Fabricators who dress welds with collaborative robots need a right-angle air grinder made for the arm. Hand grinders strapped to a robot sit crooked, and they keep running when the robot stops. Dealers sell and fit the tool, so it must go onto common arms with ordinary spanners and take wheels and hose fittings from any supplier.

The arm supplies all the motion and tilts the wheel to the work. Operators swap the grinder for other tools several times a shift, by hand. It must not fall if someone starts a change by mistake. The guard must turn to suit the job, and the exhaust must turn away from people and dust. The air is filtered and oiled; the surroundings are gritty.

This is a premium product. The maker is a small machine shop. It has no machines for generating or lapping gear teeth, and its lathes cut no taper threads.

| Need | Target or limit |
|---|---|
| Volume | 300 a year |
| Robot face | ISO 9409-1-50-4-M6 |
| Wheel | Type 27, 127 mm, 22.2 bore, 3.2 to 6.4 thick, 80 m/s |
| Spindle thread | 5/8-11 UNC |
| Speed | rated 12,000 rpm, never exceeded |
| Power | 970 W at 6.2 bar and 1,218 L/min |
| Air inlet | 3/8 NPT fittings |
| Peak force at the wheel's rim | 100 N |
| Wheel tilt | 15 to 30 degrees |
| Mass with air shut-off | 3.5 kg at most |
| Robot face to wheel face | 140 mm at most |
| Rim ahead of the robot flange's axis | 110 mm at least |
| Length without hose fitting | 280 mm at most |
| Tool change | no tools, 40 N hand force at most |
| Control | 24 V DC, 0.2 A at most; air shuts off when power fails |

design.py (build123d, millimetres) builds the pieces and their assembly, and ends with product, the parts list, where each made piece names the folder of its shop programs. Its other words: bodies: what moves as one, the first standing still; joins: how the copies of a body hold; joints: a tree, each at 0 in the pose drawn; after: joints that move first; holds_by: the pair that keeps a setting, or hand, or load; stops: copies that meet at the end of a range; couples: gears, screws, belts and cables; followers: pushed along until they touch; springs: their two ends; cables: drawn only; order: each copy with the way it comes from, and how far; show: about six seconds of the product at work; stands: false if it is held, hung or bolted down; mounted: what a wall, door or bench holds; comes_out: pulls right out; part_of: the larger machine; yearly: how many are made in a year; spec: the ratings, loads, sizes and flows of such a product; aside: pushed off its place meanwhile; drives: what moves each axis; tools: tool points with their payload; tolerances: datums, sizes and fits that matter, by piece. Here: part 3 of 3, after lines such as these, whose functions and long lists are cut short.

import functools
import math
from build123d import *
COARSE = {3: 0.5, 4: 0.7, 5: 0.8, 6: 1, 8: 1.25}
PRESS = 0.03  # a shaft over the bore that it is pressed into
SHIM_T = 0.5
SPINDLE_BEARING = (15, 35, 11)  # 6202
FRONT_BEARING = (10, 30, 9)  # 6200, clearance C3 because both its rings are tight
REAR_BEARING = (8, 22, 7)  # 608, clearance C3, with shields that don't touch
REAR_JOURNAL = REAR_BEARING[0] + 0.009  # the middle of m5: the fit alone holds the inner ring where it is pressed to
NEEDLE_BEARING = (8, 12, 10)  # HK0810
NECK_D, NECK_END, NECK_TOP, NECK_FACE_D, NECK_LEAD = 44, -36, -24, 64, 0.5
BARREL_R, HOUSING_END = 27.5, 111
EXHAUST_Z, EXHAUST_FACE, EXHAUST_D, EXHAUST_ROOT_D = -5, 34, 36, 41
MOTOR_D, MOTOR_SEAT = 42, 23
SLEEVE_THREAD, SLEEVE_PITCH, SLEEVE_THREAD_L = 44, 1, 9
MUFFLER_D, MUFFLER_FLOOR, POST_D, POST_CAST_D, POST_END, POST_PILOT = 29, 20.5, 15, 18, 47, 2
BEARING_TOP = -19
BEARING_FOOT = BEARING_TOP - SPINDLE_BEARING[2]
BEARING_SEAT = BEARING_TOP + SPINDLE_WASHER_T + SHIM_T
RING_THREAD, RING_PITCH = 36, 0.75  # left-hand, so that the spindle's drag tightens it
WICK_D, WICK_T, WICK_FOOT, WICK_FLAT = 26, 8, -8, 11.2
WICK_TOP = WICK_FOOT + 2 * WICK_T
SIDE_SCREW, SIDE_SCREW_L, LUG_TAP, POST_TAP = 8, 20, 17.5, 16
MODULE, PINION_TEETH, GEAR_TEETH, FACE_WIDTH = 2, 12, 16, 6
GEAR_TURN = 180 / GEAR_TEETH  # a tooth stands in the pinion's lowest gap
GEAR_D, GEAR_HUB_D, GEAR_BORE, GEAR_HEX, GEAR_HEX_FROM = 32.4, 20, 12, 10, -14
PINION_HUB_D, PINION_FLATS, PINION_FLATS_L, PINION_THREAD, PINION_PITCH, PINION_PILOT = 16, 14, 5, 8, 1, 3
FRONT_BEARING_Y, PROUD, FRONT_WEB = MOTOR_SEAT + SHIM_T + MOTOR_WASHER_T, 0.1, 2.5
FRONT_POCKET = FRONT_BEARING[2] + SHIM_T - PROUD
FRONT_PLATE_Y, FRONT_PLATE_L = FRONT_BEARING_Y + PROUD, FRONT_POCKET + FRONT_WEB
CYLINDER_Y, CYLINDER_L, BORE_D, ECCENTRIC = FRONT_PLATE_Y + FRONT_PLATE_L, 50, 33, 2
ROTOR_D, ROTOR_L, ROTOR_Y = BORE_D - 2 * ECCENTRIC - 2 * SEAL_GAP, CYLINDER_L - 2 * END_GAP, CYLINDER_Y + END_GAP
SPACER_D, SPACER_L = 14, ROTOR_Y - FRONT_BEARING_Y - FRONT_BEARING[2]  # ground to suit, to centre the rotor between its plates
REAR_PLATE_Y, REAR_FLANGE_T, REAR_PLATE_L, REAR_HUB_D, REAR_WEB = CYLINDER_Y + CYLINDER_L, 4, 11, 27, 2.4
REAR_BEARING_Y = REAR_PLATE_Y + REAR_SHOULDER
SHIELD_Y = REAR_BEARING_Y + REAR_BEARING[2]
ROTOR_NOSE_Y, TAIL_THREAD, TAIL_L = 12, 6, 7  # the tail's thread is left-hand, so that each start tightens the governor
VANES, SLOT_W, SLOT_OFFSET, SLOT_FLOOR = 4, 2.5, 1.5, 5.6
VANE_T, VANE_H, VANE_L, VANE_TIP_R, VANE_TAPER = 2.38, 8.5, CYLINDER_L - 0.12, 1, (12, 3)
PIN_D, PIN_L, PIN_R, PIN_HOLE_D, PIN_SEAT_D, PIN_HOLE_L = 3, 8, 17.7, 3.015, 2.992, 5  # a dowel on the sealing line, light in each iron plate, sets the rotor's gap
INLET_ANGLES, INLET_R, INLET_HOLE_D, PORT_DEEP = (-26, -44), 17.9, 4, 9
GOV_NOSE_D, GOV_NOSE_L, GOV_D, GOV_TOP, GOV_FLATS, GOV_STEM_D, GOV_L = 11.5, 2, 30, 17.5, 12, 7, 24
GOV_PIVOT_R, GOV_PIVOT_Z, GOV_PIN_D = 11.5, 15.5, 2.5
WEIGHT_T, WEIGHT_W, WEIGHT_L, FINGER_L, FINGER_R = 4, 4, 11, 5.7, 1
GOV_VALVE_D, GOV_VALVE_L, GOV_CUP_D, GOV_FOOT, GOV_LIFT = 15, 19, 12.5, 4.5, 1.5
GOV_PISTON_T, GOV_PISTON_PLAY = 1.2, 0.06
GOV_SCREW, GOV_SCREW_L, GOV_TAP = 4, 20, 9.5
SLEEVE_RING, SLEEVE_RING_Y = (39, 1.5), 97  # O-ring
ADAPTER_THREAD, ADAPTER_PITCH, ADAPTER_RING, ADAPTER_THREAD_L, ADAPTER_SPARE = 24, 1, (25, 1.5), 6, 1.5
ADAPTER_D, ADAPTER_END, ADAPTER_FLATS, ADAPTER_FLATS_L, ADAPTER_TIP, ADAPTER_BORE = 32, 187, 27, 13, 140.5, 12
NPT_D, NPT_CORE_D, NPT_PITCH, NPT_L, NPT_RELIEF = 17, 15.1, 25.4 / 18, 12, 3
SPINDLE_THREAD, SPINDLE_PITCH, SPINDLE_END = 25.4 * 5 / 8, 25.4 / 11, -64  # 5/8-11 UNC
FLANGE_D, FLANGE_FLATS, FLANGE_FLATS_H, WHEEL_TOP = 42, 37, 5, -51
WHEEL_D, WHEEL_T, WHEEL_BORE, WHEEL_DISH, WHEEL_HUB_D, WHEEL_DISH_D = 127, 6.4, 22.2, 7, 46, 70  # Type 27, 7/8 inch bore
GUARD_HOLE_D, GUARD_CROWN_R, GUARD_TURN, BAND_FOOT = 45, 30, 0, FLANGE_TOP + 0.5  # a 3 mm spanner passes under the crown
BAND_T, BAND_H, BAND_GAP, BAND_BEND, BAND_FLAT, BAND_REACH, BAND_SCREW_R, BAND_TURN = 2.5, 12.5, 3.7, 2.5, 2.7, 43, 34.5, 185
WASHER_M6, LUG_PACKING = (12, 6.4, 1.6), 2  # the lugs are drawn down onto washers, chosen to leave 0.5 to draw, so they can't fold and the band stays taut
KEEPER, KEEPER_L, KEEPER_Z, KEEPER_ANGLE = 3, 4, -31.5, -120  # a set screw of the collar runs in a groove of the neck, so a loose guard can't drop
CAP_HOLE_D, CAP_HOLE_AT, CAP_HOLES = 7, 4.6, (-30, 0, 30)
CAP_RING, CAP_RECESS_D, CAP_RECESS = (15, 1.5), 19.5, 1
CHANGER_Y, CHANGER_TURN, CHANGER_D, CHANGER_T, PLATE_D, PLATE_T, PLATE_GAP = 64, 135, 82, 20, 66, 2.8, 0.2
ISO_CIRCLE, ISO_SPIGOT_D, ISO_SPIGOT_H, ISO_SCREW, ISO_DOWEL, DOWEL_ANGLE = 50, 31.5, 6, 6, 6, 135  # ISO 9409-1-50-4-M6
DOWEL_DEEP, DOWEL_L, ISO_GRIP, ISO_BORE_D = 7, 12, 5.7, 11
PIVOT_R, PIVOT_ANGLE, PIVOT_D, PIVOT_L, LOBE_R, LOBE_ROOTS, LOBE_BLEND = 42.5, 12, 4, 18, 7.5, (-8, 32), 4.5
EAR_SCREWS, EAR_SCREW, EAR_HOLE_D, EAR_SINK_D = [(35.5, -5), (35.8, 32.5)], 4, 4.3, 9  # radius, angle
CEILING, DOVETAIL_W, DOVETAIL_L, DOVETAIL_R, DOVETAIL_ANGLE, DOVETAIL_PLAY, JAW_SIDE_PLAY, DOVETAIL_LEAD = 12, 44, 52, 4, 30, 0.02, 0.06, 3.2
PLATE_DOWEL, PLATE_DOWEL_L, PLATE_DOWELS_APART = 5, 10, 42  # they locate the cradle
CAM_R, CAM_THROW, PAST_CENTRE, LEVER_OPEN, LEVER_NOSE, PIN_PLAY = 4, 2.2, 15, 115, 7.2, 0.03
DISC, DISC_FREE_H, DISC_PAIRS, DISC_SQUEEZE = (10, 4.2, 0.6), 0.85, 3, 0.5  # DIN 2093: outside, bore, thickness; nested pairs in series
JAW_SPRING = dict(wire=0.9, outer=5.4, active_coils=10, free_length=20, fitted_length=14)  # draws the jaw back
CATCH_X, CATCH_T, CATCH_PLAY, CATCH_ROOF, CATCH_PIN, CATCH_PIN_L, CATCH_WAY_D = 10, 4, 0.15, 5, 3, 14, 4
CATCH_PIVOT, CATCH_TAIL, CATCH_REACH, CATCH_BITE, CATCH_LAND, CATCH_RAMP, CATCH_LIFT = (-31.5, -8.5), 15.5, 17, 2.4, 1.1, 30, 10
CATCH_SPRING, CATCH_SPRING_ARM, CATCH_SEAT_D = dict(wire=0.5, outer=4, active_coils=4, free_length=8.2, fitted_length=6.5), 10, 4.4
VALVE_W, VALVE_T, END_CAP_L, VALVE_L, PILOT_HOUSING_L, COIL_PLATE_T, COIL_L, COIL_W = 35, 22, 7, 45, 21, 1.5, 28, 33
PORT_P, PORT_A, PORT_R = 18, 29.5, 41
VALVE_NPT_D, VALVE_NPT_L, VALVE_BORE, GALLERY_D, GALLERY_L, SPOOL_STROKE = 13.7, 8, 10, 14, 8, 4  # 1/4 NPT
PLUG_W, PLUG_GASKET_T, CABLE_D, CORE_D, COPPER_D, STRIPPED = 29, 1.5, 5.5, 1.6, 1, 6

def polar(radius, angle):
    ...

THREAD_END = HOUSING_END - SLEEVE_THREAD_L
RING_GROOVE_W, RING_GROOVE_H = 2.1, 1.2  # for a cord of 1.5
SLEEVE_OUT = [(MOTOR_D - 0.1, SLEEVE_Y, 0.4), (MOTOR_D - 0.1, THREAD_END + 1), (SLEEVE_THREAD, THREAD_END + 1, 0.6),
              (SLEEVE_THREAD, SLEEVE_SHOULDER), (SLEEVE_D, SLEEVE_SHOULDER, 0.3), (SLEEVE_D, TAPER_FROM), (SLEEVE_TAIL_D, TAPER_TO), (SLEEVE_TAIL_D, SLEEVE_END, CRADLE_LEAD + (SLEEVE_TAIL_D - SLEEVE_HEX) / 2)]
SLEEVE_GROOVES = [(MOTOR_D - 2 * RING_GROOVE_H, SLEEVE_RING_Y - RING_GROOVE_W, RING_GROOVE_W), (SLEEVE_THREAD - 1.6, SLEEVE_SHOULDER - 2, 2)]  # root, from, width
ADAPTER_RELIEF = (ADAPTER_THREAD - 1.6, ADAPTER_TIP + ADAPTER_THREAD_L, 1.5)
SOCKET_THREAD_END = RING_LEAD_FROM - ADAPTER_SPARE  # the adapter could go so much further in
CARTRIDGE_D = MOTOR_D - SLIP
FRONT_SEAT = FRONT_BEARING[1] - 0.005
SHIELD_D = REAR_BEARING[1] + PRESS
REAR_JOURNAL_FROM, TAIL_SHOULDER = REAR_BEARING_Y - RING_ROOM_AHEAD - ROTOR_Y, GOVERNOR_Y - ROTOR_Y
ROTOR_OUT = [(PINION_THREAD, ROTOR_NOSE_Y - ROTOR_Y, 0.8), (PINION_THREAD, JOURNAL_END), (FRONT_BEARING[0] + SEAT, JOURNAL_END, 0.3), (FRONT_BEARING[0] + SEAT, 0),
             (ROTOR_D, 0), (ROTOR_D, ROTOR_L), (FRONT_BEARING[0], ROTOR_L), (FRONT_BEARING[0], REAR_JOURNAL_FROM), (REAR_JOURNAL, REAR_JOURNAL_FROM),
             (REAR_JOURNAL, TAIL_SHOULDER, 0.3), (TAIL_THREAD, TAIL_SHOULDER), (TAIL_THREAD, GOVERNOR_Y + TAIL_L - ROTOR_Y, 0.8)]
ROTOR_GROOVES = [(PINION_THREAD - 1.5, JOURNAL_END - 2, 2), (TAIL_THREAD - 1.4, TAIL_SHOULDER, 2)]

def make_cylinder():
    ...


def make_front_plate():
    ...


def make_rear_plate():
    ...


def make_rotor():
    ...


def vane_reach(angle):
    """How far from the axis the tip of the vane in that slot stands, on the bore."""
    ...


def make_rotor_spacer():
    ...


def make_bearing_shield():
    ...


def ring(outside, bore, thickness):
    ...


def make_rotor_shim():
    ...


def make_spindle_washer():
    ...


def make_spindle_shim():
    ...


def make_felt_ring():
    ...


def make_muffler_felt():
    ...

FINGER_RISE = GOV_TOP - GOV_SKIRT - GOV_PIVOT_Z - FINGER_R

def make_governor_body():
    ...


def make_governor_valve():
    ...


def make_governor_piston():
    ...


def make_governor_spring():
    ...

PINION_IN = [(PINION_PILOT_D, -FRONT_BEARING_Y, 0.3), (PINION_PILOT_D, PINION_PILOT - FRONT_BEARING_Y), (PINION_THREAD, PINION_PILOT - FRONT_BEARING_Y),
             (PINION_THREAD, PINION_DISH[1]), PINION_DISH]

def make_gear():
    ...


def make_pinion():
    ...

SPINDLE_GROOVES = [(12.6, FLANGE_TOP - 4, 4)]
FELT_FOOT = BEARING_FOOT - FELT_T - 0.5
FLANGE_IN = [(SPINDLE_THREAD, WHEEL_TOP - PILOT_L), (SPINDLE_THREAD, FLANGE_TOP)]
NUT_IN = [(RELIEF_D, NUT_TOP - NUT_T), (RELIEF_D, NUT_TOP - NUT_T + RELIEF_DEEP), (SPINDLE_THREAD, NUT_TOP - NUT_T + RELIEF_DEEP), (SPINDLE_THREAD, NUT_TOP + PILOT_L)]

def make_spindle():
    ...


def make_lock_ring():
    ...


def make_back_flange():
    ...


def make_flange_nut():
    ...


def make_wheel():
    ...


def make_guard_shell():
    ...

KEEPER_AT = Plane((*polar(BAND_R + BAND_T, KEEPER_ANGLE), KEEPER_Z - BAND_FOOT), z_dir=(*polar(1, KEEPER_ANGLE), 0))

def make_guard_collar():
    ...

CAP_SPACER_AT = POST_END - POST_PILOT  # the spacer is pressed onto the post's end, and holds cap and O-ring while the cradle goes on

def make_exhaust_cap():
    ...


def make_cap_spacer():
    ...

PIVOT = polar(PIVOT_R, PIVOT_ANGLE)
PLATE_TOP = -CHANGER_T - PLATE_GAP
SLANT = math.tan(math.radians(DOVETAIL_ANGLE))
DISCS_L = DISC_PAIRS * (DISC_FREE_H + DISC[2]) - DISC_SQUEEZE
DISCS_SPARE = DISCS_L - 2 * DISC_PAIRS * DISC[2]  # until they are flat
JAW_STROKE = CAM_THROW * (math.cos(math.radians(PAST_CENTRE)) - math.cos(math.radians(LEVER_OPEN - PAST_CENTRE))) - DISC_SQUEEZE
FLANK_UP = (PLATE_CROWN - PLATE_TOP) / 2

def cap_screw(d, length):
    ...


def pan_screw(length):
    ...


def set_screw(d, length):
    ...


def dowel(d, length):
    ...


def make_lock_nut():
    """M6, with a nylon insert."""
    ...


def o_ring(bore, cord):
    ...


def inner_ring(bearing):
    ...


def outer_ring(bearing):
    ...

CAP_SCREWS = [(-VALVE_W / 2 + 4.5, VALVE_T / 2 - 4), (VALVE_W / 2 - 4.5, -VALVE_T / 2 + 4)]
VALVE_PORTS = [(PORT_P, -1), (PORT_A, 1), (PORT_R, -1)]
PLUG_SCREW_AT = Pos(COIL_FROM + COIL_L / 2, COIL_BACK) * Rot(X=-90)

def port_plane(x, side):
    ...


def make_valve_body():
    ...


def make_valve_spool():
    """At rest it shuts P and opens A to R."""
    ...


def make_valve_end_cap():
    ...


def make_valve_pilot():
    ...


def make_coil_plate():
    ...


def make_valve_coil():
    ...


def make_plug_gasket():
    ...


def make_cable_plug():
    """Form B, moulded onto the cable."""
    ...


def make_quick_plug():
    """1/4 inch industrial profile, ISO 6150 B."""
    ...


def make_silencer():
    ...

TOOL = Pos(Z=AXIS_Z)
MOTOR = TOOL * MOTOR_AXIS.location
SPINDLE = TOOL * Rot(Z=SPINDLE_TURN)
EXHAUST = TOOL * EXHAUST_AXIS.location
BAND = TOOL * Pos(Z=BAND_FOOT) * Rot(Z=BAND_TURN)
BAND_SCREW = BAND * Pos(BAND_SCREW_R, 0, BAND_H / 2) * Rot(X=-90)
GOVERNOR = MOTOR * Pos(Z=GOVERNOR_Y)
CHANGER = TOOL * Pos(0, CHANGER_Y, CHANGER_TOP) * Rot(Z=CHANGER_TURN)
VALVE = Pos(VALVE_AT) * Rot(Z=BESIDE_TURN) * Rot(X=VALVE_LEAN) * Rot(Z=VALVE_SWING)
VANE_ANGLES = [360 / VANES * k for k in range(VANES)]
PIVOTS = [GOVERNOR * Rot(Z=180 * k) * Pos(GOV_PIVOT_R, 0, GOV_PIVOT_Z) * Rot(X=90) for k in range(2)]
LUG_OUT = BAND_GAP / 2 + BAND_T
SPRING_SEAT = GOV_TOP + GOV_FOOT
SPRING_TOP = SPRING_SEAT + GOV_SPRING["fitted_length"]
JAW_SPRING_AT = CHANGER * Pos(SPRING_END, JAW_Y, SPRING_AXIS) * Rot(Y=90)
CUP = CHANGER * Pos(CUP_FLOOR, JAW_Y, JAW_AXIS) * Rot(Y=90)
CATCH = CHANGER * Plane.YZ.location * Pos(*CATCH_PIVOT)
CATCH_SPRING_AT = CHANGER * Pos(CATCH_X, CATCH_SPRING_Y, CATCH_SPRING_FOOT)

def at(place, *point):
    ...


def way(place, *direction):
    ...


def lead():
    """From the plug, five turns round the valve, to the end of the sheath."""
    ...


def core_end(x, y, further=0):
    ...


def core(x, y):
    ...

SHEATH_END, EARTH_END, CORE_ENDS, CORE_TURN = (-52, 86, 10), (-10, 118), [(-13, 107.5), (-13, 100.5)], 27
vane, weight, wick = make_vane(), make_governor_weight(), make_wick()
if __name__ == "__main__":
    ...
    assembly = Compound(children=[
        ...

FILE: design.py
        MOTOR * Pos(Z=FRONT_PLATE_Y) * make_front_plate(),  # Front plate-1
        MOTOR * Pos(Z=FRONT_BEARING_Y + FRONT_BEARING[2]) * make_rotor_shim(),  # Rotor shim-1
        MOTOR * Pos(Z=FRONT_BEARING_Y) * outer_ring(FRONT_BEARING),  # Front bearing outer ring-1
        MOTOR * Pos(Z=FRONT_BEARING_Y) * inner_ring(FRONT_BEARING),  # Front bearing inner ring-1
        MOTOR * Pos(Z=ROTOR_Y - SPACER_L) * make_rotor_spacer(),  # Rotor spacer-1
        MOTOR * Pos(Z=CYLINDER_Y) * make_cylinder(),  # Cylinder-1
        *[MOTOR * Pos(PIN_R, 0, y - PIN_L / 2) * dowel(PIN_D, PIN_L) for y in (CYLINDER_Y, REAR_PLATE_Y - 0.2)],  # Cylinder pin
        MOTOR * Pos(Z=ROTOR_Y) * make_rotor(),  # Rotor-1
        *[MOTOR * Rot(Z=a) * Pos(vane_reach(a), SLOT_OFFSET, CYLINDER_Y + (CYLINDER_L - VANE_L) / 2) * vane for a in VANE_ANGLES],  # Vane
        MOTOR * Pos(Z=REAR_PLATE_Y) * make_rear_plate(),  # Rear plate-1
        MOTOR * Pos(Z=REAR_BEARING_Y) * outer_ring(REAR_BEARING),  # Rear bearing outer ring-1
        MOTOR * Pos(Z=REAR_BEARING_Y) * inner_ring(REAR_BEARING),  # Rear bearing inner ring-1
        MOTOR * Pos(Z=SHIELD_Y) * make_bearing_shield(),  # Bearing shield-1
        GOVERNOR * make_governor_body(),  # Governor body-1
        *[pivot * weight for pivot in PIVOTS],  # Governor weight
        *[pivot * Pos(Z=-GOV_FLATS / 2) * dowel(GOV_PIN_D, GOV_FLATS) for pivot in PIVOTS],  # Weight pin
        GOVERNOR * Pos(Z=GOV_TOP) * make_governor_valve(),  # Governor valve-1
        GOVERNOR * Pos(Z=SPRING_SEAT) * make_governor_spring(),  # Governor spring-1
        GOVERNOR * Pos(Z=SPRING_TOP) * make_governor_piston(),  # Governor piston-1
        GOVERNOR * Pos(Z=SPRING_TOP + GOV_PISTON_T) * cap_screw(GOV_SCREW, GOV_SCREW_L),  # Speed screw, thread lock-1
        MOTOR * Rot(X=180) * make_pinion(),  # Pinion-1
        TOOL * Rot(Z=GEAR_TURN) * make_gear(),  # Bevel gear-1
        TOOL * Rot(Z=GEAR_TURN) * make_spindle(),  # Spindle-1
        TOOL * Pos(Z=WICK_TOP) * ring(NEEDLE_BEARING[1], NEEDLE_BEARING[0] + 0.03, NEEDLE_BEARING[2]),  # Needle bearing-1
        *[TOOL * Pos(Z=WICK_FOOT + k * WICK_T) * wick for k in range(2)],  # Wick
        TOOL * Pos(Z=BEARING_SEAT - SHIM_T) * make_spindle_shim(),  # Spindle shim-1
        TOOL * Pos(Z=BEARING_TOP) * make_spindle_washer(),  # Spindle washer-1
        TOOL * Pos(Z=BEARING_FOOT) * outer_ring(SPINDLE_BEARING),  # Spindle bearing outer ring-1
        TOOL * Pos(Z=BEARING_FOOT) * inner_ring(SPINDLE_BEARING),  # Spindle bearing inner ring-1
        TOOL * make_lock_ring(),  # Lock ring-1
        TOOL * Pos(Z=FELT_FOOT) * make_felt_ring(),  # Felt ring-1
        SPINDLE * make_back_flange(),  # Back flange-1
        SPINDLE * make_wheel(),  # Grinding wheel-1
        SPINDLE * make_flange_nut(),  # Flange nut-1
        TOOL * Rot(Z=GUARD_TURN) * make_guard_shell(),  # Guard shell-1
        BAND * make_guard_collar(),  # Guard collar-1
        *[BAND_SCREW * Pos(Z=z) * ring(*WASHER_M6) for z in (LUG_OUT, *[k * WASHER_M6[2] - BAND_GAP / 2 for k in range(LUG_PACKING)])],  # Guard washer
        BAND_SCREW * Pos(Z=LUG_OUT + WASHER_M6[2]) * cap_screw(6, 20),  # Guard screw-1
        BAND_SCREW * Pos(Z=-LUG_OUT) * Rot(X=180) * make_lock_nut(),  # Guard nut-1
        BAND * KEEPER_AT.location * set_screw(KEEPER, KEEPER_L),  # Keeper screw, thread lock-1
        EXHAUST * Pos(Z=EXHAUST_FACE) * make_muffler_felt(),  # Muffler felt-1
        EXHAUST * Pos(Z=EXHAUST_FACE) * make_exhaust_cap(),  # Exhaust cap-1
        EXHAUST * Pos(Z=CAP_SPACER_AT - RING_GROOVE_H / 2) * o_ring(*CAP_RING),  # Cap O-ring-1
        EXHAUST * Pos(Z=CAP_SPACER_AT) * make_cap_spacer(),  # Cap spacer-1
        VALVE * make_valve_body(),  # Valve body-1
        VALVE * make_valve_spool(),  # Valve spool-1
        VALVE * make_valve_end_cap(),  # Valve end cap-1
        *[VALVE * Pos(2.5, y, z) * Rot(Y=-90) * pan_screw(8) for y, z in CAP_SCREWS],  # Valve screw
        VALVE * make_valve_pilot(),  # Valve pilot-1
        VALVE * make_coil_plate(),  # Coil plate-1
        VALVE * make_valve_coil(),  # Valve coil-1
        VALVE * make_plug_gasket(),  # Plug gasket-1
        VALVE * make_cable_plug(),  # Cable plug-1
        VALVE * PLUG_SCREW_AT * Pos(Z=PLUG_GASKET_T + PLUG_W) * pan_screw(35),  # Plug screw-1
        VALVE * port_plane(PORT_P, -1).location * make_quick_plug(),  # Quick plug-1
        VALVE * port_plane(PORT_R, -1).location * make_silencer(),  # Silencer-1
    ])


def made(name, material, finish, **more):
    return {name: {"folder": name.lower().replace(" ", "_"), "material": material, "finish": finish, **more}}


def bought(name, what, finish="steel", **more):
    return {name: {"bought": what, "finish": finish, **more}}


def thread(male, d, pitch, start, end, **more):
    """Between two points, or two heights on z."""
    start, end = ([0, 0, p] if isinstance(p, (int, float)) else list(p) for p in (start, end))
    return {"male": male, "d": d, "pitch": pitch, "from": start, "to": end, **more}


def put(*copies, come, travel):
    return {"put": list(copies), "from": list(come), "travel": travel}


def each(name, count):
    return [f"{name}-{k + 1}" for k in range(count)]


def bearing(name):
    return f"{name} bearing outer ring-1", f"{name} bearing inner ring-1"


ABOVE, BELOW, AHEAD, BEHIND, NEAR, FAR = (0, 0, 1), (0, 0, -1), (0, -1, 0), (0, 1, 0), (-1, 0, 0), (1, 0, 0)
CASE_STEEL, FREE_STEEL, ALLOY = "case-hardening steel 16MnCr5", "free-cutting steel 11SMnPb30", "aluminium 6061-T6"
BLACK_ANODISED, BLACK_STEEL = "#2b2b30 anodised", "blackened steel"
VALVE_UNIT = "3/2 solenoid valve 1/4 NPT, normally closed, coil 24 V DC 3 W"
PLUG_UNIT = "form B valve plug with lamp, suppressor diode and 3 m cable"
VALVE_PARTS = ["Valve body-1", "Valve spool-1", "Valve end cap-1", *each("Valve screw", 2), "Valve pilot-1", "Coil plate-1", "Valve coil-1"]
NPT_QUARTER = thread(True, VALVE_NPT_D, NPT_PITCH, 0, -VALVE_NPT_L)
WEIGHT_SWING = math.degrees(math.asin((GOV_LIFT + FINGER_RISE) / math.hypot(FINGER_L, FINGER_RISE)) - math.atan2(FINGER_RISE, FINGER_L))

product = {
    "name": "Robotic right angle air grinder",
    "yearly": 300,
    "pieces": {
        **made("Changer body", ALLOY, BLACK_ANODISED),
        **made("Lower ear", ALLOY, BLACK_ANODISED),
        **made("Lever", "stainless steel 420", "stainless steel"),
        **made("Jaw", "alloy steel 42CrMo4", BLACK_STEEL),
        **made("Jaw spring", "spring steel", "steel"),
        **made("Cam shoe", "tool steel O1", "steel"),
        **made("Catch", "stainless steel 304", "stainless steel"),
        **made("Catch spring", "spring steel", "steel"),
        **made("Tool plate", ALLOY, BLACK_ANODISED),
        **made("Cradle", "aluminium 5052-H32", "aluminium"),
        **made("Housing", "aluminium A356", "#1f8d9c paint", threads=[
            thread(False, SLEEVE_THREAD, SLEEVE_PITCH, (0, HOUSING_END, 0), (0, THREAD_END, 0)), thread(False, RING_THREAD, RING_PITCH, NECK_END, BEARING_FOOT + 0.5, left=True)]),
        **made("Sleeve", "stainless steel 303", "stainless steel", threads=[
            thread(True, SLEEVE_THREAD, SLEEVE_PITCH, SLEEVE_OUT[2][1], SLEEVE_GROOVES[1][1]), thread(False, ADAPTER_THREAD, ADAPTER_PITCH, ADAPTER_TIP - 1, SOCKET_THREAD_END)]),
        **made("Inlet adapter", ALLOY, "aluminium", threads=[
            thread(True, ADAPTER_THREAD, ADAPTER_PITCH, ADAPTER_TIP, ADAPTER_RELIEF[1]), thread(False, NPT_D, NPT_PITCH, ADAPTER_END, ADAPTER_END - NPT_L)]),
        **made("Front plate", "cast iron", "cast iron"),
        **made("Rear plate", "cast iron", "cast iron"),
        **made("Cylinder", CASE_STEEL, "steel"),
        **made("Rotor", "alloy steel 42CrMo4", "steel", threads=[
            thread(True, PINION_THREAD, PINION_PITCH, ROTOR_OUT[0][1], ROTOR_GROOVES[0][1]), thread(True, TAIL_THREAD, COARSE[TAIL_THREAD], TAIL_SHOULDER + 2, ROTOR_OUT[-1][1], left=True)]),
        **made("Vane", "phenolic laminate", "#8a5a2b plastic"),
        **made("Rotor spacer", "steel C45", "steel"),
        **made("Rotor shim", "steel DC01", "steel"),
        **made("Motor washer", "structural steel S355", "steel"),
        **made("Pinion shim", "steel DC01", "steel"),
        **made("Bearing shield", FREE_STEEL, "steel"),
        **made("Governor body", FREE_STEEL, BLACK_STEEL, threads=[thread(False, TAIL_THREAD, COARSE[TAIL_THREAD], 0, TAIL_L + 1.5, left=True)]),
        **made("Governor weight", "steel C45", "steel"),
        **made("Governor valve", "brass C360", "brass"),
        **made("Governor piston", "stainless steel 303", "stainless steel"),
        **made("Governor spring", "spring steel", "steel"),
        **made("Pinion", CASE_STEEL, "steel", threads=[thread(False, PINION_THREAD, PINION_PITCH, PINION_IN[2][1], PINION_IN[3][1])]),
        **made("Bevel gear", CASE_STEEL, "steel"),
        **made("Spindle", CASE_STEEL, "steel", threads=[thread(True, SPINDLE_THREAD, SPINDLE_PITCH, SPINDLE_END, SPINDLE_GROOVES[0][1])]),
        **made("Spindle washer", "structural steel S355", "steel"),
        **made("Spindle shim", "steel DC01", "steel"),
        **made("Wick", "felt", "#d9d2bd felt"),
        **made("Felt ring", "felt", "#d9d2bd felt"),
        **made("Muffler felt", "felt", "#3a3a3a felt"),
        **made("Lock ring", FREE_STEEL, BLACK_STEEL, threads=[thread(True, RING_THREAD, RING_PITCH, NECK_END, BEARING_FOOT, left=True)]),
        **made("Back flange", "steel C45", BLACK_STEEL, threads=[thread(False, SPINDLE_THREAD, SPINDLE_PITCH, FLANGE_IN[0][1], FLANGE_IN[1][1])]),
        **made("Flange nut", "steel C45", BLACK_STEEL, threads=[thread(False, SPINDLE_THREAD, SPINDLE_PITCH, NUT_IN[2][1], NUT_IN[3][1])]),
        **made("Guard shell", "steel DC01", "#262626 paint"),
        **made("Guard collar", "structural steel S355", "#262626 paint"),
        **made("Exhaust cap", FREE_STEEL, BLACK_STEEL),
        **made("Cap spacer", FREE_STEEL, BLACK_STEEL),
        **bought("Ear screw", f"ISO10642 M{EAR_SCREW}x{CHANGER_T}", "stainless steel"),  # with thread lock
        **bought("Flange screw", "ISO4762 M6x12", "stainless steel", hosted=True),  # with thread lock, into the robot's flange while the tool is off
        **bought("Flange dowel", f"ISO2338 {ISO_DOWEL}x{DOWEL_L}", "stainless steel"),
        **bought("Lever pin", f"ISO2338 {PIVOT_D}x{PIVOT_L}"),
        **bought("Catch pin", f"ISO2338 {CATCH_PIN}x{CATCH_PIN_L}"),
        **bought("Plate dowel", f"ISO2338 {PLATE_DOWEL}x{PLATE_DOWEL_L}"),
        **bought("Disc springs", "stack of 6 disc springs DIN 2093 10 x 4.2 x 0.6 in nested pairs, free length 4.35, 920 N at 3.85", BLACK_STEEL, material="spring steel", grams=1.8),
        **bought("Plate screw, thread lock", "ISO7380 M6x12", BLACK_STEEL),
        **bought("Spring washer", "spring lock washer DIN 127 M8", "zinc steel", grams=2),
        **bought("Side screw", f"ISO4762 M{SIDE_SCREW}x{SIDE_SCREW_L}", BLACK_STEEL),
        **bought("Oil fitting", "press-in ball oiler DIN 3410 F 5", "zinc steel", grams=0.6),
        **bought("Sleeve O-ring", "ORING {}x{}".format(*SLEEVE_RING), "black rubber", material="rubber NBR"),
        **bought("Adapter O-ring", "ORING {}x{}".format(*ADAPTER_RING), "black rubber", material="rubber NBR"),
        **bought("Cap O-ring", "ORING {}x{}".format(*CAP_RING), "black rubber", material="rubber NBR"),
        **bought("Inlet screen", "brass cup strainer 22.6 x 2.7, wire mesh 0.9", "brass", grams=1.5),
        **{k: v for name, size in (("Front", "6200-2RZ C3"), ("Rear", "608-2Z C3"), ("Spindle", "6202-2RS")) for side in ("outer", "inner")
           for k, v in bought(f"{name} bearing {side} ring", f"BEARING {size}").items()},
        **bought("Needle bearing", "drawn cup needle bearing HK0810", grams=3),
        **bought("Cylinder pin", f"ISO2338 {PIN_D}x{PIN_L}"),
        **bought("Weight pin", f"ISO2338 {GOV_PIN_D}x{GOV_FLATS}"),
        **bought("Speed screw, thread lock", f"ISO4762 M{GOV_SCREW}x{GOV_SCREW_L}", BLACK_STEEL),
        **bought("Grinding wheel", "Type 27 grinding wheel 127 x 6.4 x 22.2, zirconia alumina, 80 m/s", "#8ea9aa paint", grams=190),
        **bought("Guard washer", "ISO7089 M6", "zinc steel"),
        **bought("Guard screw", "ISO4762 M6x20", BLACK_STEEL),
        **bought("Guard nut", "ISO7040 M6", BLACK_STEEL),
        **bought("Keeper screw, thread lock", f"ISO4026 M{KEEPER}x{KEEPER_L}", BLACK_STEEL),
        **bought("Valve body", VALVE_UNIT, "#d9d6d2 paint", grams=65, threads=[
            thread(False, VALVE_NPT_D, NPT_PITCH, (x, side * VALVE_W / 2, 0), (x, side * (VALVE_W / 2 - VALVE_NPT_L - 1), 0)) for x, side in VALVE_PORTS]),
        **bought("Valve spool", VALVE_UNIT, "aluminium", grams=5),
        **bought("Valve end cap", VALVE_UNIT, "#1c1c1c plastic", grams=10),
        **bought("Valve screw", VALVE_UNIT, "zinc steel", grams=1),
        **bought("Valve pilot", VALVE_UNIT, "#3c3d40 plastic", grams=35),
        **bought("Coil plate", VALVE_UNIT, "#e6e2d8 plastic", grams=5),
        **bought("Valve coil", VALVE_UNIT, "#333436 plastic", grams=70, threads=[thread(False, 3, COARSE[3], at(PLUG_SCREW_AT, 0, 0, 0), at(PLUG_SCREW_AT, 0, 0, -6))]),
        **bought("Plug gasket", PLUG_UNIT, "#6fcf6f plastic", grams=2),
        **bought("Cable plug", PLUG_UNIT, "#414245 plastic", grams=25),
        **bought("Plug screw", "ISO7045 M3x35", "zinc steel"),
        **bought("Quick plug", "1/4 inch industrial quick plug, 1/4 NPT", "zinc steel", grams=26, threads=[NPT_QUARTER]),
        **bought("Silencer", "sintered bronze breather silencer 1/4 NPT", "brass", grams=16, threads=[NPT_QUARTER]),
    },

    "bodies": {
        "frame": ["Changer body-1"],
        "lever": ["Lever-1"],
        "jaw": ["Jaw-1", "Disc springs-1"],
        "shoe": ["Cam shoe-1"],
        "catch": ["Catch-1"],
        "spool": ["Valve spool-1"],
        "tool": ["Tool plate-1", *each("Plate dowel", 2), "Cradle-1", *each("Plate screw, thread lock", 4), *each("Spring washer", 2), *each("Side screw", 2), "Housing-1", "Oil fitting-1",
                 "Sleeve-1", "Sleeve O-ring-1", "Inlet adapter-1", "Adapter O-ring-1", "Inlet screen-1", "Front plate-1", "Rotor shim-1", "Cylinder-1", *each("Cylinder pin", 2),
                 "Rear plate-1", "Bearing shield-1", *[bearing(name)[0] for name in ("Front", "Rear", "Spindle")], "Needle bearing-1", *each("Wick", 2), "Spindle shim-1",
                 "Spindle washer-1", "Motor washer-1", "Pinion shim-1", "Lock ring-1", "Felt ring-1", "Muffler felt-1", "Cap O-ring-1", "Cap spacer-1"],
        "spindle": ["Spindle-1", "Bevel gear-1", bearing("Spindle")[1], "Back flange-1", "Grinding wheel-1", "Flange nut-1"],
        "rotor": ["Rotor-1", "Pinion-1", "Rotor spacer-1", bearing("Front")[1], bearing("Rear")[1], "Governor body-1", *each("Weight pin", 2), "Governor spring-1",
                  "Governor piston-1", "Speed screw, thread lock-1"],
        **{f"vane {k + 1}": [f"Vane-{k + 1}"] for k in range(VANES)},
        **{f"weight {k + 1}": [f"Governor weight-{k + 1}"] for k in range(2)},
        "governor valve": ["Governor valve-1"],
        "guard": ["Guard shell-1", "Guard collar-1", *each("Guard washer", 1 + LUG_PACKING), "Guard screw-1", "Guard nut-1", "Keeper screw, thread lock-1"],
        "exhaust cap": ["Exhaust cap-1"],
    },
    # Sleeve, inlet adapter and lock ring go in with anaerobic thread sealant, which also locks them. The drive tightens pinion, governor, lock ring, back flange and flange nut.
    "joins": [
        *[[pin, "Changer body-1", "press"] for pin in ("Lever pin-1", "Catch pin-1", "Flange dowel-1")], *[[pin, "Tool plate-1", "press"] for pin in each("Plate dowel", 2)],
        ["Oil fitting-1", "Housing-1", "press"], ["Needle bearing-1", "Housing-1", "press"], ["Muffler felt-1", "Housing-1", "press"], ["Cap spacer-1", "Housing-1", "press"],
        *[[wick, "Housing-1", "press"] for wick in each("Wick", 2)], ["Felt ring-1", "Lock ring-1", "press"],
        [bearing("Front")[0], "Front plate-1", "press"], ["Bearing shield-1", "Rear plate-1", "press"],
        ["Cylinder pin-1", "Front plate-1", "press"], ["Cylinder pin-2", "Rear plate-1", "press"],
        [bearing("Front")[1], "Rotor-1", "press"], [bearing("Rear")[1], "Rotor-1", "press"], *[[pin, "Governor body-1", "press"] for pin in each("Weight pin", 2)],
        [bearing("Spindle")[1], "Spindle-1", "press"], ["Bevel gear-1", "Spindle-1", "press"],
        ["Guard collar-1", "Guard shell-1", "weld"],  # a fillet round the collar's back half
    ],
    "joints": [
        {"name": "lever", "type": "hinge", "on": "frame", "moves": "lever", "at": at(CHANGER, *PIVOT, 0), "axis": BELOW, "range": [0, LEVER_OPEN], "holds_by": ["Lever-1", "Cam shoe-1"]},
        {"name": "jaw", "type": "slide", "on": "frame", "moves": "jaw", "at": at(CUP, 0, 0, 0), "axis": way(CUP, 0, 0, 1), "range": [-0.02, JAW_STROKE + 0.1]},
        {"name": "shoe", "type": "slide", "on": "jaw", "moves": "shoe", "at": at(CUP, 0, 0, DISCS_L), "axis": way(CUP, 0, 0, 1), "range": [-DISCS_SPARE, DISC_SQUEEZE]},
        {"name": "catch", "type": "hinge", "on": "frame", "moves": "catch", "at": at(CATCH, 0, 0, CATCH_X), "axis": way(CATCH, 0, 0, 1), "range": [0, CATCH_LIFT]},
        {"name": "tool change", "type": "slide", "on": "frame", "moves": "tool", "at": at(CHANGER, 0, 0, -CEILING), "axis": way(CHANGER, 0, -1, 0), "range": [0, 75],
         "after": {"lever": LEVER_OPEN, "catch": CATCH_LIFT}, "comes_out": True, "holds_by": ["Jaw-1", "Tool plate-1"]},
        {"name": "spindle", "type": "hinge", "on": "tool", "moves": "spindle", "at": at(TOOL, 0, 0, BEARING_FOOT), "axis": BELOW},  # driven one way only, clockwise from above
        {"name": "rotor", "type": "hinge", "on": "tool", "moves": "rotor", "at": at(MOTOR, 0, 0, CYLINDER_Y), "axis": AHEAD},
        *[{"name": f"vane {k + 1}", "type": "slide", "on": "rotor", "moves": f"vane {k + 1}", "at": at(MOTOR * Rot(Z=a), vane_reach(a), SLOT_OFFSET, CYLINDER_Y + CYLINDER_L / 2),
           "axis": way(MOTOR * Rot(Z=a), 1, 0, 0), "range": [SLOT_FLOOR + VANE_H - vane_reach(a), BORE_D / 2 + ECCENTRIC - vane_reach(a)], "holds_by": "load"} for k, a in enumerate(VANE_ANGLES)],
        {"name": "governor", "type": "slide", "on": "rotor", "moves": "governor valve", "at": at(GOVERNOR, 0, 0, GOV_TOP), "axis": BEHIND, "range": [0, GOV_LIFT], "holds_by": "load"},
        *[{"name": f"weight {k + 1}", "type": "hinge", "on": "rotor", "moves": f"weight {k + 1}", "at": at(pivot, 0, 0, 0), "axis": way(pivot, 0, 0, -1),
           "range": [0, WEIGHT_SWING], "holds_by": "load"} for k, pivot in enumerate(PIVOTS)],
        {"name": "guard", "type": "hinge", "on": "tool", "moves": "guard", "at": at(TOOL, 0, 0, NECK_END), "axis": ABOVE, "holds_by": ["Guard collar-1", "Housing-1"]},
        {"name": "exhaust", "type": "hinge", "on": "tool", "moves": "exhaust cap", "at": at(EXHAUST, 0, 0, POST_END), "axis": NEAR, "holds_by": ["Cap O-ring-1", "Exhaust cap-1"]},
        # Pilot air opens the spool, and a spring inside the bought valve shuts it
        {"name": "valve", "type": "slide", "on": "frame", "moves": "spool", "at": at(VALVE, PORT_A, 0, 0), "axis": way(VALVE, -1, 0, 0), "range": [0, SPOOL_STROKE], "holds_by": "load"},
    ],
    "stops": [
        {"joint": "lever", "at": 0, "between": ["Lever-1", "Changer body-1"]},
        {"joint": "lever", "at": LEVER_OPEN, "between": ["Lever-1", "Changer body-1"]},
        *[{"joint": "catch", "at": end, "between": ["Catch-1", "Changer body-1"]} for end in (0, CATCH_LIFT)],
        {"joint": "tool change", "at": 0, "between": ["Tool plate-1", "Changer body-1"]},
        {"joint": "governor", "at": 0, "between": ["Governor valve-1", "Governor body-1"]},
        {"joint": "governor", "at": GOV_LIFT, "between": ["Governor valve-1", "Sleeve-1"]},
        {"joint": "valve", "at": 0, "between": ["Valve spool-1", "Valve pilot-1"]},
        {"joint": "valve", "at": SPOOL_STROKE, "between": ["Valve spool-1", "Valve end cap-1"]},
    ],
    "couples": [{"follows": "rotor", "drive": "spindle", "ratio": GEAR_TEETH / PINION_TEETH, "between": ["Pinion-1", "Bevel gear-1"]}],
    "followers": [
        *[{"joint": joint, "between": ["Cam shoe-1", "Lever-1"], "toward": 1} for joint in ("shoe", "jaw")],  # the discs spread first, then the jaw comes back
        *[{"joint": f"vane {k + 1}", "between": [f"Vane-{k + 1}", "Cylinder-1"], "toward": 1} for k in range(VANES)],  # by the air under them and their own speed
        *[{"joint": f"weight {k + 1}", "between": [f"Governor weight-{k + 1}", "Governor valve-1"], "toward": 1} for k in range(2)],
    ],
    "springs": [
        {"copy": "Jaw spring-1", "from": ["frame", at(JAW_SPRING_AT, 0, 0, 0)], "to": ["jaw", at(JAW_SPRING_AT, 0, 0, JAW_SPRING["fitted_length"])]},
        {"copy": "Disc springs-1", "from": ["jaw", at(CUP, 0, 0, 0)], "to": ["shoe", at(CUP, 0, 0, DISCS_L)]},
        {"copy": "Catch spring-1", "from": ["catch", at(CATCH_SPRING_AT, 0, 0, 0)], "to": ["frame", at(CATCH_SPRING_AT, 0, 0, CATCH_SPRING["fitted_length"])]},
        {"copy": "Governor spring-1", "from": ["governor valve", at(GOVERNOR, 0, 0, SPRING_SEAT)], "to": ["rotor", at(GOVERNOR, 0, 0, SPRING_TOP)]},
    ],
    "drives": [{"joint": "spindle", "by": ["Cylinder-1", "Rotor-1"], "rated": 0.8, "peak": 1.8, "speed": 72000, "brake": False}],
    "tools": [{"on": "Grinding wheel-1", "at": at(TOOL, 0, -WHEEL_D / 2 + 2, WHEEL_TOP - WHEEL_DISH - WHEEL_T), "payload_kg": 0}],
    # Supply: one rail, 24 V DC and 125 mA from a short-circuit-proof output of the robot's controller, reaches the valve's coil by the two black cores;
    # the green and yellow core is earth. The plug's diode takes the coil's surge. The robot's stop circuit cuts that output: the valve then
    # shuts P and vents the grinder through the silencer. Air, 6.2 bar and 1,218 L/min, goes from port A to the inlet by the cell's 10 mm hose.
    # The grinder has no brake, encoder or sensor.
    "cables": [
        {"d": CABLE_D, "finish": "black rubber", "through": lead()},
        {"d": CORE_D, "finish": "#a9b832 plastic", "through": core(*EARTH_END)},
        *[{"d": CORE_D, "finish": "black plastic", "through": core(*end)} for end in CORE_ENDS],
        *[{"d": COPPER_D, "finish": "copper", "through": [core_end(*end), core_end(*end, STRIPPED)]} for end in CORE_ENDS],
    ],
    "order": [
        {"group": "front end", "steps": [
            {"put": ["Front plate-1"]}, put("Rotor shim-1", come=AHEAD, travel=12), put(*bearing("Front"), come=AHEAD, travel=12), put("Cylinder pin-1", come=BEHIND, travel=6)]},
        {"group": "rear end", "steps": [
            {"put": ["Rear plate-1"]}, put("Cylinder pin-2", come=AHEAD, travel=6), put(*bearing("Rear"), come=BEHIND, travel=10), put("Bearing shield-1", come=BEHIND, travel=3)]},
        {"group": "governor", "steps": [
            {"put": ["Governor body-1"]}, put(*each("Governor weight", 2), come=BEHIND, travel=14), put(*each("Weight pin", 2), come=NEAR, travel=14),
            put("Governor valve-1", come=BEHIND, travel=10), put("Governor spring-1", come=BEHIND, travel=16), put("Governor piston-1", come=BEHIND, travel=4),
            put("Speed screw, thread lock-1", come=BEHIND, travel=22)]},
        {"group": "motor", "steps": [
            {"put": ["Rotor-1"]}, put("Rotor spacer-1", come=AHEAD, travel=26), put("@front end", come=AHEAD, travel=30), put("Motor washer-1", come=AHEAD, travel=15),
            put("Pinion-1", come=AHEAD, travel=14),
            put("Cylinder-1", come=BEHIND, travel=70), put(*each("Vane", VANES), come=BEHIND, travel=70), put("@rear end", come=BEHIND, travel=24), put("@governor", come=BEHIND, travel=10)]},
        {"group": "spindle", "steps": [
            {"put": ["Spindle-1"]}, put(*bearing("Spindle"), come=ABOVE, travel=50), put("Spindle washer-1", come=ABOVE, travel=40), put("Bevel gear-1", come=ABOVE, travel=40),
            put("Spindle shim-1", come=ABOVE, travel=38)]},
        {"group": "lock ring", "steps": [{"put": ["Lock ring-1"]}, put("Felt ring-1", come=ABOVE, travel=5)]},
        {"group": "sleeve", "steps": [{"put": ["Sleeve-1"]}, put("Sleeve O-ring-1", come=AHEAD, travel=6), put("Adapter O-ring-1", come=BEHIND, travel=4)]},
        {"group": "cradle", "steps": [
            {"put": ["Tool plate-1"]}, put(*each("Plate dowel", 2), come=BELOW, travel=9), put("Cradle-1", come=BELOW, travel=10), put(*each("Plate screw, thread lock", 4), come=BELOW, travel=14)]},
        {"group": "guard", "steps": [
            {"put": ["Guard shell-1"]}, put("Guard collar-1", come=ABOVE, travel=10), put("Guard nut-1", come=way(BAND_SCREW, 0, 0, -1), travel=8),
            *[put(washer, come=ABOVE, travel=14) for washer in each("Guard washer", 1 + LUG_PACKING)[1:]],
            put("Guard washer-1", come=way(BAND_SCREW, 0, 0, 1), travel=6), put("Guard screw-1", come=way(BAND_SCREW, 0, 0, 1), travel=22)]},
        {"group": "grinder", "steps": [
            {"put": ["Housing-1"]}, put("Needle bearing-1", come=BELOW, travel=58), put("Oil fitting-1", come=AHEAD, travel=8),
            put("Wick-2", come=BELOW, travel=48), put("Wick-1", come=BELOW, travel=40), put("Pinion shim-1", come=BEHIND, travel=90),
            put("@motor", come=BEHIND, travel=102), put("@sleeve", come=BEHIND, travel=52),
            put("@spindle", come=BELOW, travel=58), put("@lock ring", come=BELOW, travel=36),
            put("Muffler felt-1", come=NEAR, travel=15), put("Exhaust cap-1", come=NEAR, travel=15), put("Cap O-ring-1", come=NEAR, travel=5), put("Cap spacer-1", come=NEAR, travel=4),
            put("Inlet screen-1", come=BEHIND, travel=16), put("@cradle", come=ABOVE, travel=56), put("Inlet adapter-1", come=BEHIND, travel=16),
            put("Spring washer-1", come=NEAR, travel=4), put("Side screw-1", come=NEAR, travel=22), put("Spring washer-2", come=FAR, travel=4), put("Side screw-2", come=FAR, travel=22),
            put("@guard", come=BELOW, travel=40), put("Keeper screw, thread lock-1", come=way(BAND * KEEPER_AT.location, 0, 0, 1), travel=5),
            put("Back flange-1", come=BELOW, travel=34), put("Grinding wheel-1", come=BELOW, travel=22), put("Flange nut-1", come=BELOW, travel=18)]},
        {"group": "jaw", "steps": [{"put": ["Jaw-1"]}, put("Disc springs-1", come=way(CUP, 0, 0, 1), travel=7), put("Cam shoe-1", come=way(CUP, 0, 0, 1), travel=9)]},
        {"group": "changer", "steps": [
            {"put": ["Changer body-1"]}, put("Flange dowel-1", come=ABOVE, travel=9), put(*each("Flange screw", 4), come=BELOW, travel=28),
            put("Catch spring-1", come=BELOW, travel=20), put("Catch-1", come=BELOW, travel=16), put("Catch pin-1", come=way(CHANGER, 1, 0, 0), travel=26),
            put("Jaw spring-1", come=way(CHANGER, 1, 0, 0), travel=38), put("@jaw", come=BELOW, travel=18), put("Lever pin-1", come=ABOVE, travel=21),
            put("Lever-1", come=BELOW, travel=17), put("Lower ear-1", come=BELOW, travel=7), put(*each("Ear screw", 2), come=ABOVE, travel=22)]},
        {"group": "valve", "steps": [
            {"put": VALVE_PARTS}, put("Quick plug-1", "Silencer-1", come=way(VALVE, 0, -1, 0), travel=10), put("Plug gasket-1", "Cable plug-1", come=way(VALVE, 0, 1, 0), travel=10),
            put("Plug screw-1", come=way(VALVE, 0, 1, 0), travel=37)]},
        {"put": ["@changer"]},
        {**put("@grinder", come=way(CHANGER, 0, -1, 0), travel=80),  # with the lever open, and the catch riding over the tool plate
         "aside": {"Jaw-1": way(CHANGER, JAW_STROKE, 0, 0), "Catch-1": [0, 0, CATCH_BITE + 0.1]}},
        put("@valve", come=ABOVE, travel=20),
    ],
    "show": [
        {"move": {"lever": LEVER_OPEN, "catch": CATCH_LIFT}, "seconds": 0.7}, {"move": {"tool change": 45}, "seconds": 0.7}, {"move": {"tool change": 0}, "seconds": 0.7},
        {"move": {"lever": 0, "catch": 0}, "seconds": 0.6},
        {"move": {"guard": 25, "exhaust": 60}, "seconds": 0.6}, {"move": {"valve": SPOOL_STROKE}, "seconds": 0.2},
        {"move": {"spindle": 2160, "governor": 1}, "seconds": 2.5, "steady": True},
    ],
    "tolerances": {
        # These hold the gap at the sealing line between 0.01 and 0.07
        "Cylinder": {"datums": [[-CARTRIDGE_D / 2 + 1, 0, 0], [BORE_D / 2 - ECCENTRIC, 0, CYLINDER_L / 2]], "features": [
            {"at": [BORE_D / 2 - ECCENTRIC, 0, CYLINDER_L / 2], "size": "H5"},
            *[{"at": [PIN_R, 0, z], "size": "H5", "position": 0.01} for z in (PIN_HOLE_L / 2, CYLINDER_L - PIN_HOLE_L / 2)]]},
        "Front plate": {"datums": [[-PIN_R, 0, FRONT_PLATE_L], [FRONT_SEAT / 2, 0, FRONT_POCKET / 2]], "features": [
            {"at": [FRONT_SEAT / 2, 0, FRONT_POCKET / 2], "size": "JS6"}, {"at": [PIN_R, 0, FRONT_PLATE_L - PIN_HOLE_L / 2], "position": 0.02}]},
        "Rear plate": {"datums": [[-PIN_R, 0, 0], [REAR_BEARING[1] / 2, 0, REAR_PLATE_L - 4]], "features": [
            {"at": [REAR_BEARING[1] / 2, 0, REAR_PLATE_L - 4], "size": "H6"}, {"at": [PIN_R, 0, REAR_FLANGE_T / 2], "position": 0.02}]},
        "Rotor": {"features": [{"at": [*polar(ROTOR_D / 2, 45), ROTOR_L / 2], "size": "h5"}, {"at": [REAR_JOURNAL / 2, 0, (REAR_JOURNAL_FROM + TAIL_SHOULDER) / 2], "size": "js5"}]},
        "Housing": {"features": [{"at": [0, FRONT_PLATE_Y + FRONT_PLATE_L / 2, MOTOR_D / 2], "size": "H7"}]},
        # Any vane slides in its slot and between the plates
        "Vane": {"datums": [[-VANE_H / 2, VANE_T / 2, VANE_L / 2], [-VANE_H / 3, 0, 0]], "features": [
            {"at": [-VANE_H / 2, -VANE_T / 2, VANE_L / 2], "place": 0.05}, {"at": [-VANE_H / 3, 0, VANE_L], "place": 0.05}]},
        # Any tool plate fits any changer within the discs' travel
        "Tool plate": {"features": [{"at": [side * (DOVETAIL_W / 2 + FLANK_UP * SLANT), -DOVETAIL_L / 4, PLATE_TOP + FLANK_UP], "place": 0.02} for side in (1, -1)]},
        "Changer body": {"features": [{"at": [-DOVETAIL_W / 2 - DOVETAIL_PLAY - FLANK_UP * SLANT, -DOVETAIL_L / 4, PLATE_TOP + FLANK_UP], "place": 0.02}]},
        "Bearing shield": {"features": [{"at": [SHIELD_D / 2, 0, 0.7], "size": "h6"}]},
        "Bevel gear": {"features": [{"at": [GEAR_BORE / 2, 0, BEARING_TOP + 2.5], "size": "H5"}]},
        "Spindle": {"features": [{"at": [(GEAR_BORE + PRESS) / 2, 0, BEARING_TOP + 2.5], "size": "h5"}]},
    },
    "stands": False,
    "mounted": ["Changer body-1", "Valve body-1"],
    "part_of": "collaborative robot arm",
    "spec": {
        "grams": 3100,
        "volts": 24,
        "rpm": 12000,
        "mates": [["Changer body-1", "PCD 50"], ["Inlet adapter-1", "3/8 NPT"]],
        "loads": [{"on": "Grinding wheel-1", "newtons": 100, "way": ABOVE, "at": at(TOOL, 0, -WHEEL_D / 2 + 2, WHEEL_TOP - WHEEL_DISH - WHEEL_T)}, {"in": "Sleeve-1", "bar": 6.2}],
        "flows": [
            {"of": "air", "bar": 6.2, "in": at(VALVE, PORT_P, -VALVE_W / 2 - 30, 0), "out": at(VALVE, PORT_A, VALVE_W / 2 - 2, 0), "open": {"valve": SPOOL_STROKE}, "shut": {"valve": 0}},
            # Between the inlet port and the exhaust slots the air travels shut in the cells between the vanes.
            {"of": "air", "bar": 6.2, "in": at(MOTOR, 0, 0, ADAPTER_END - 2), "out": at(MOTOR, *polar(INLET_R, sum(INLET_ANGLES) / 2), CYLINDER_Y + PORT_DEEP / 2),
             "open": {"governor": 0}, "shut": {"governor": GOV_LIFT}},
            {"of": "air", "bar": 0.5, "in": at(MOTOR, *polar(BORE_D / 2, 130), CYLINDER_Y + CYLINDER_L / 2), "out": at(EXHAUST, EXHAUST_D / 2 - 1, 0, EXHAUST_FACE + CAP_HOLE_AT)},
        ],
    },
}
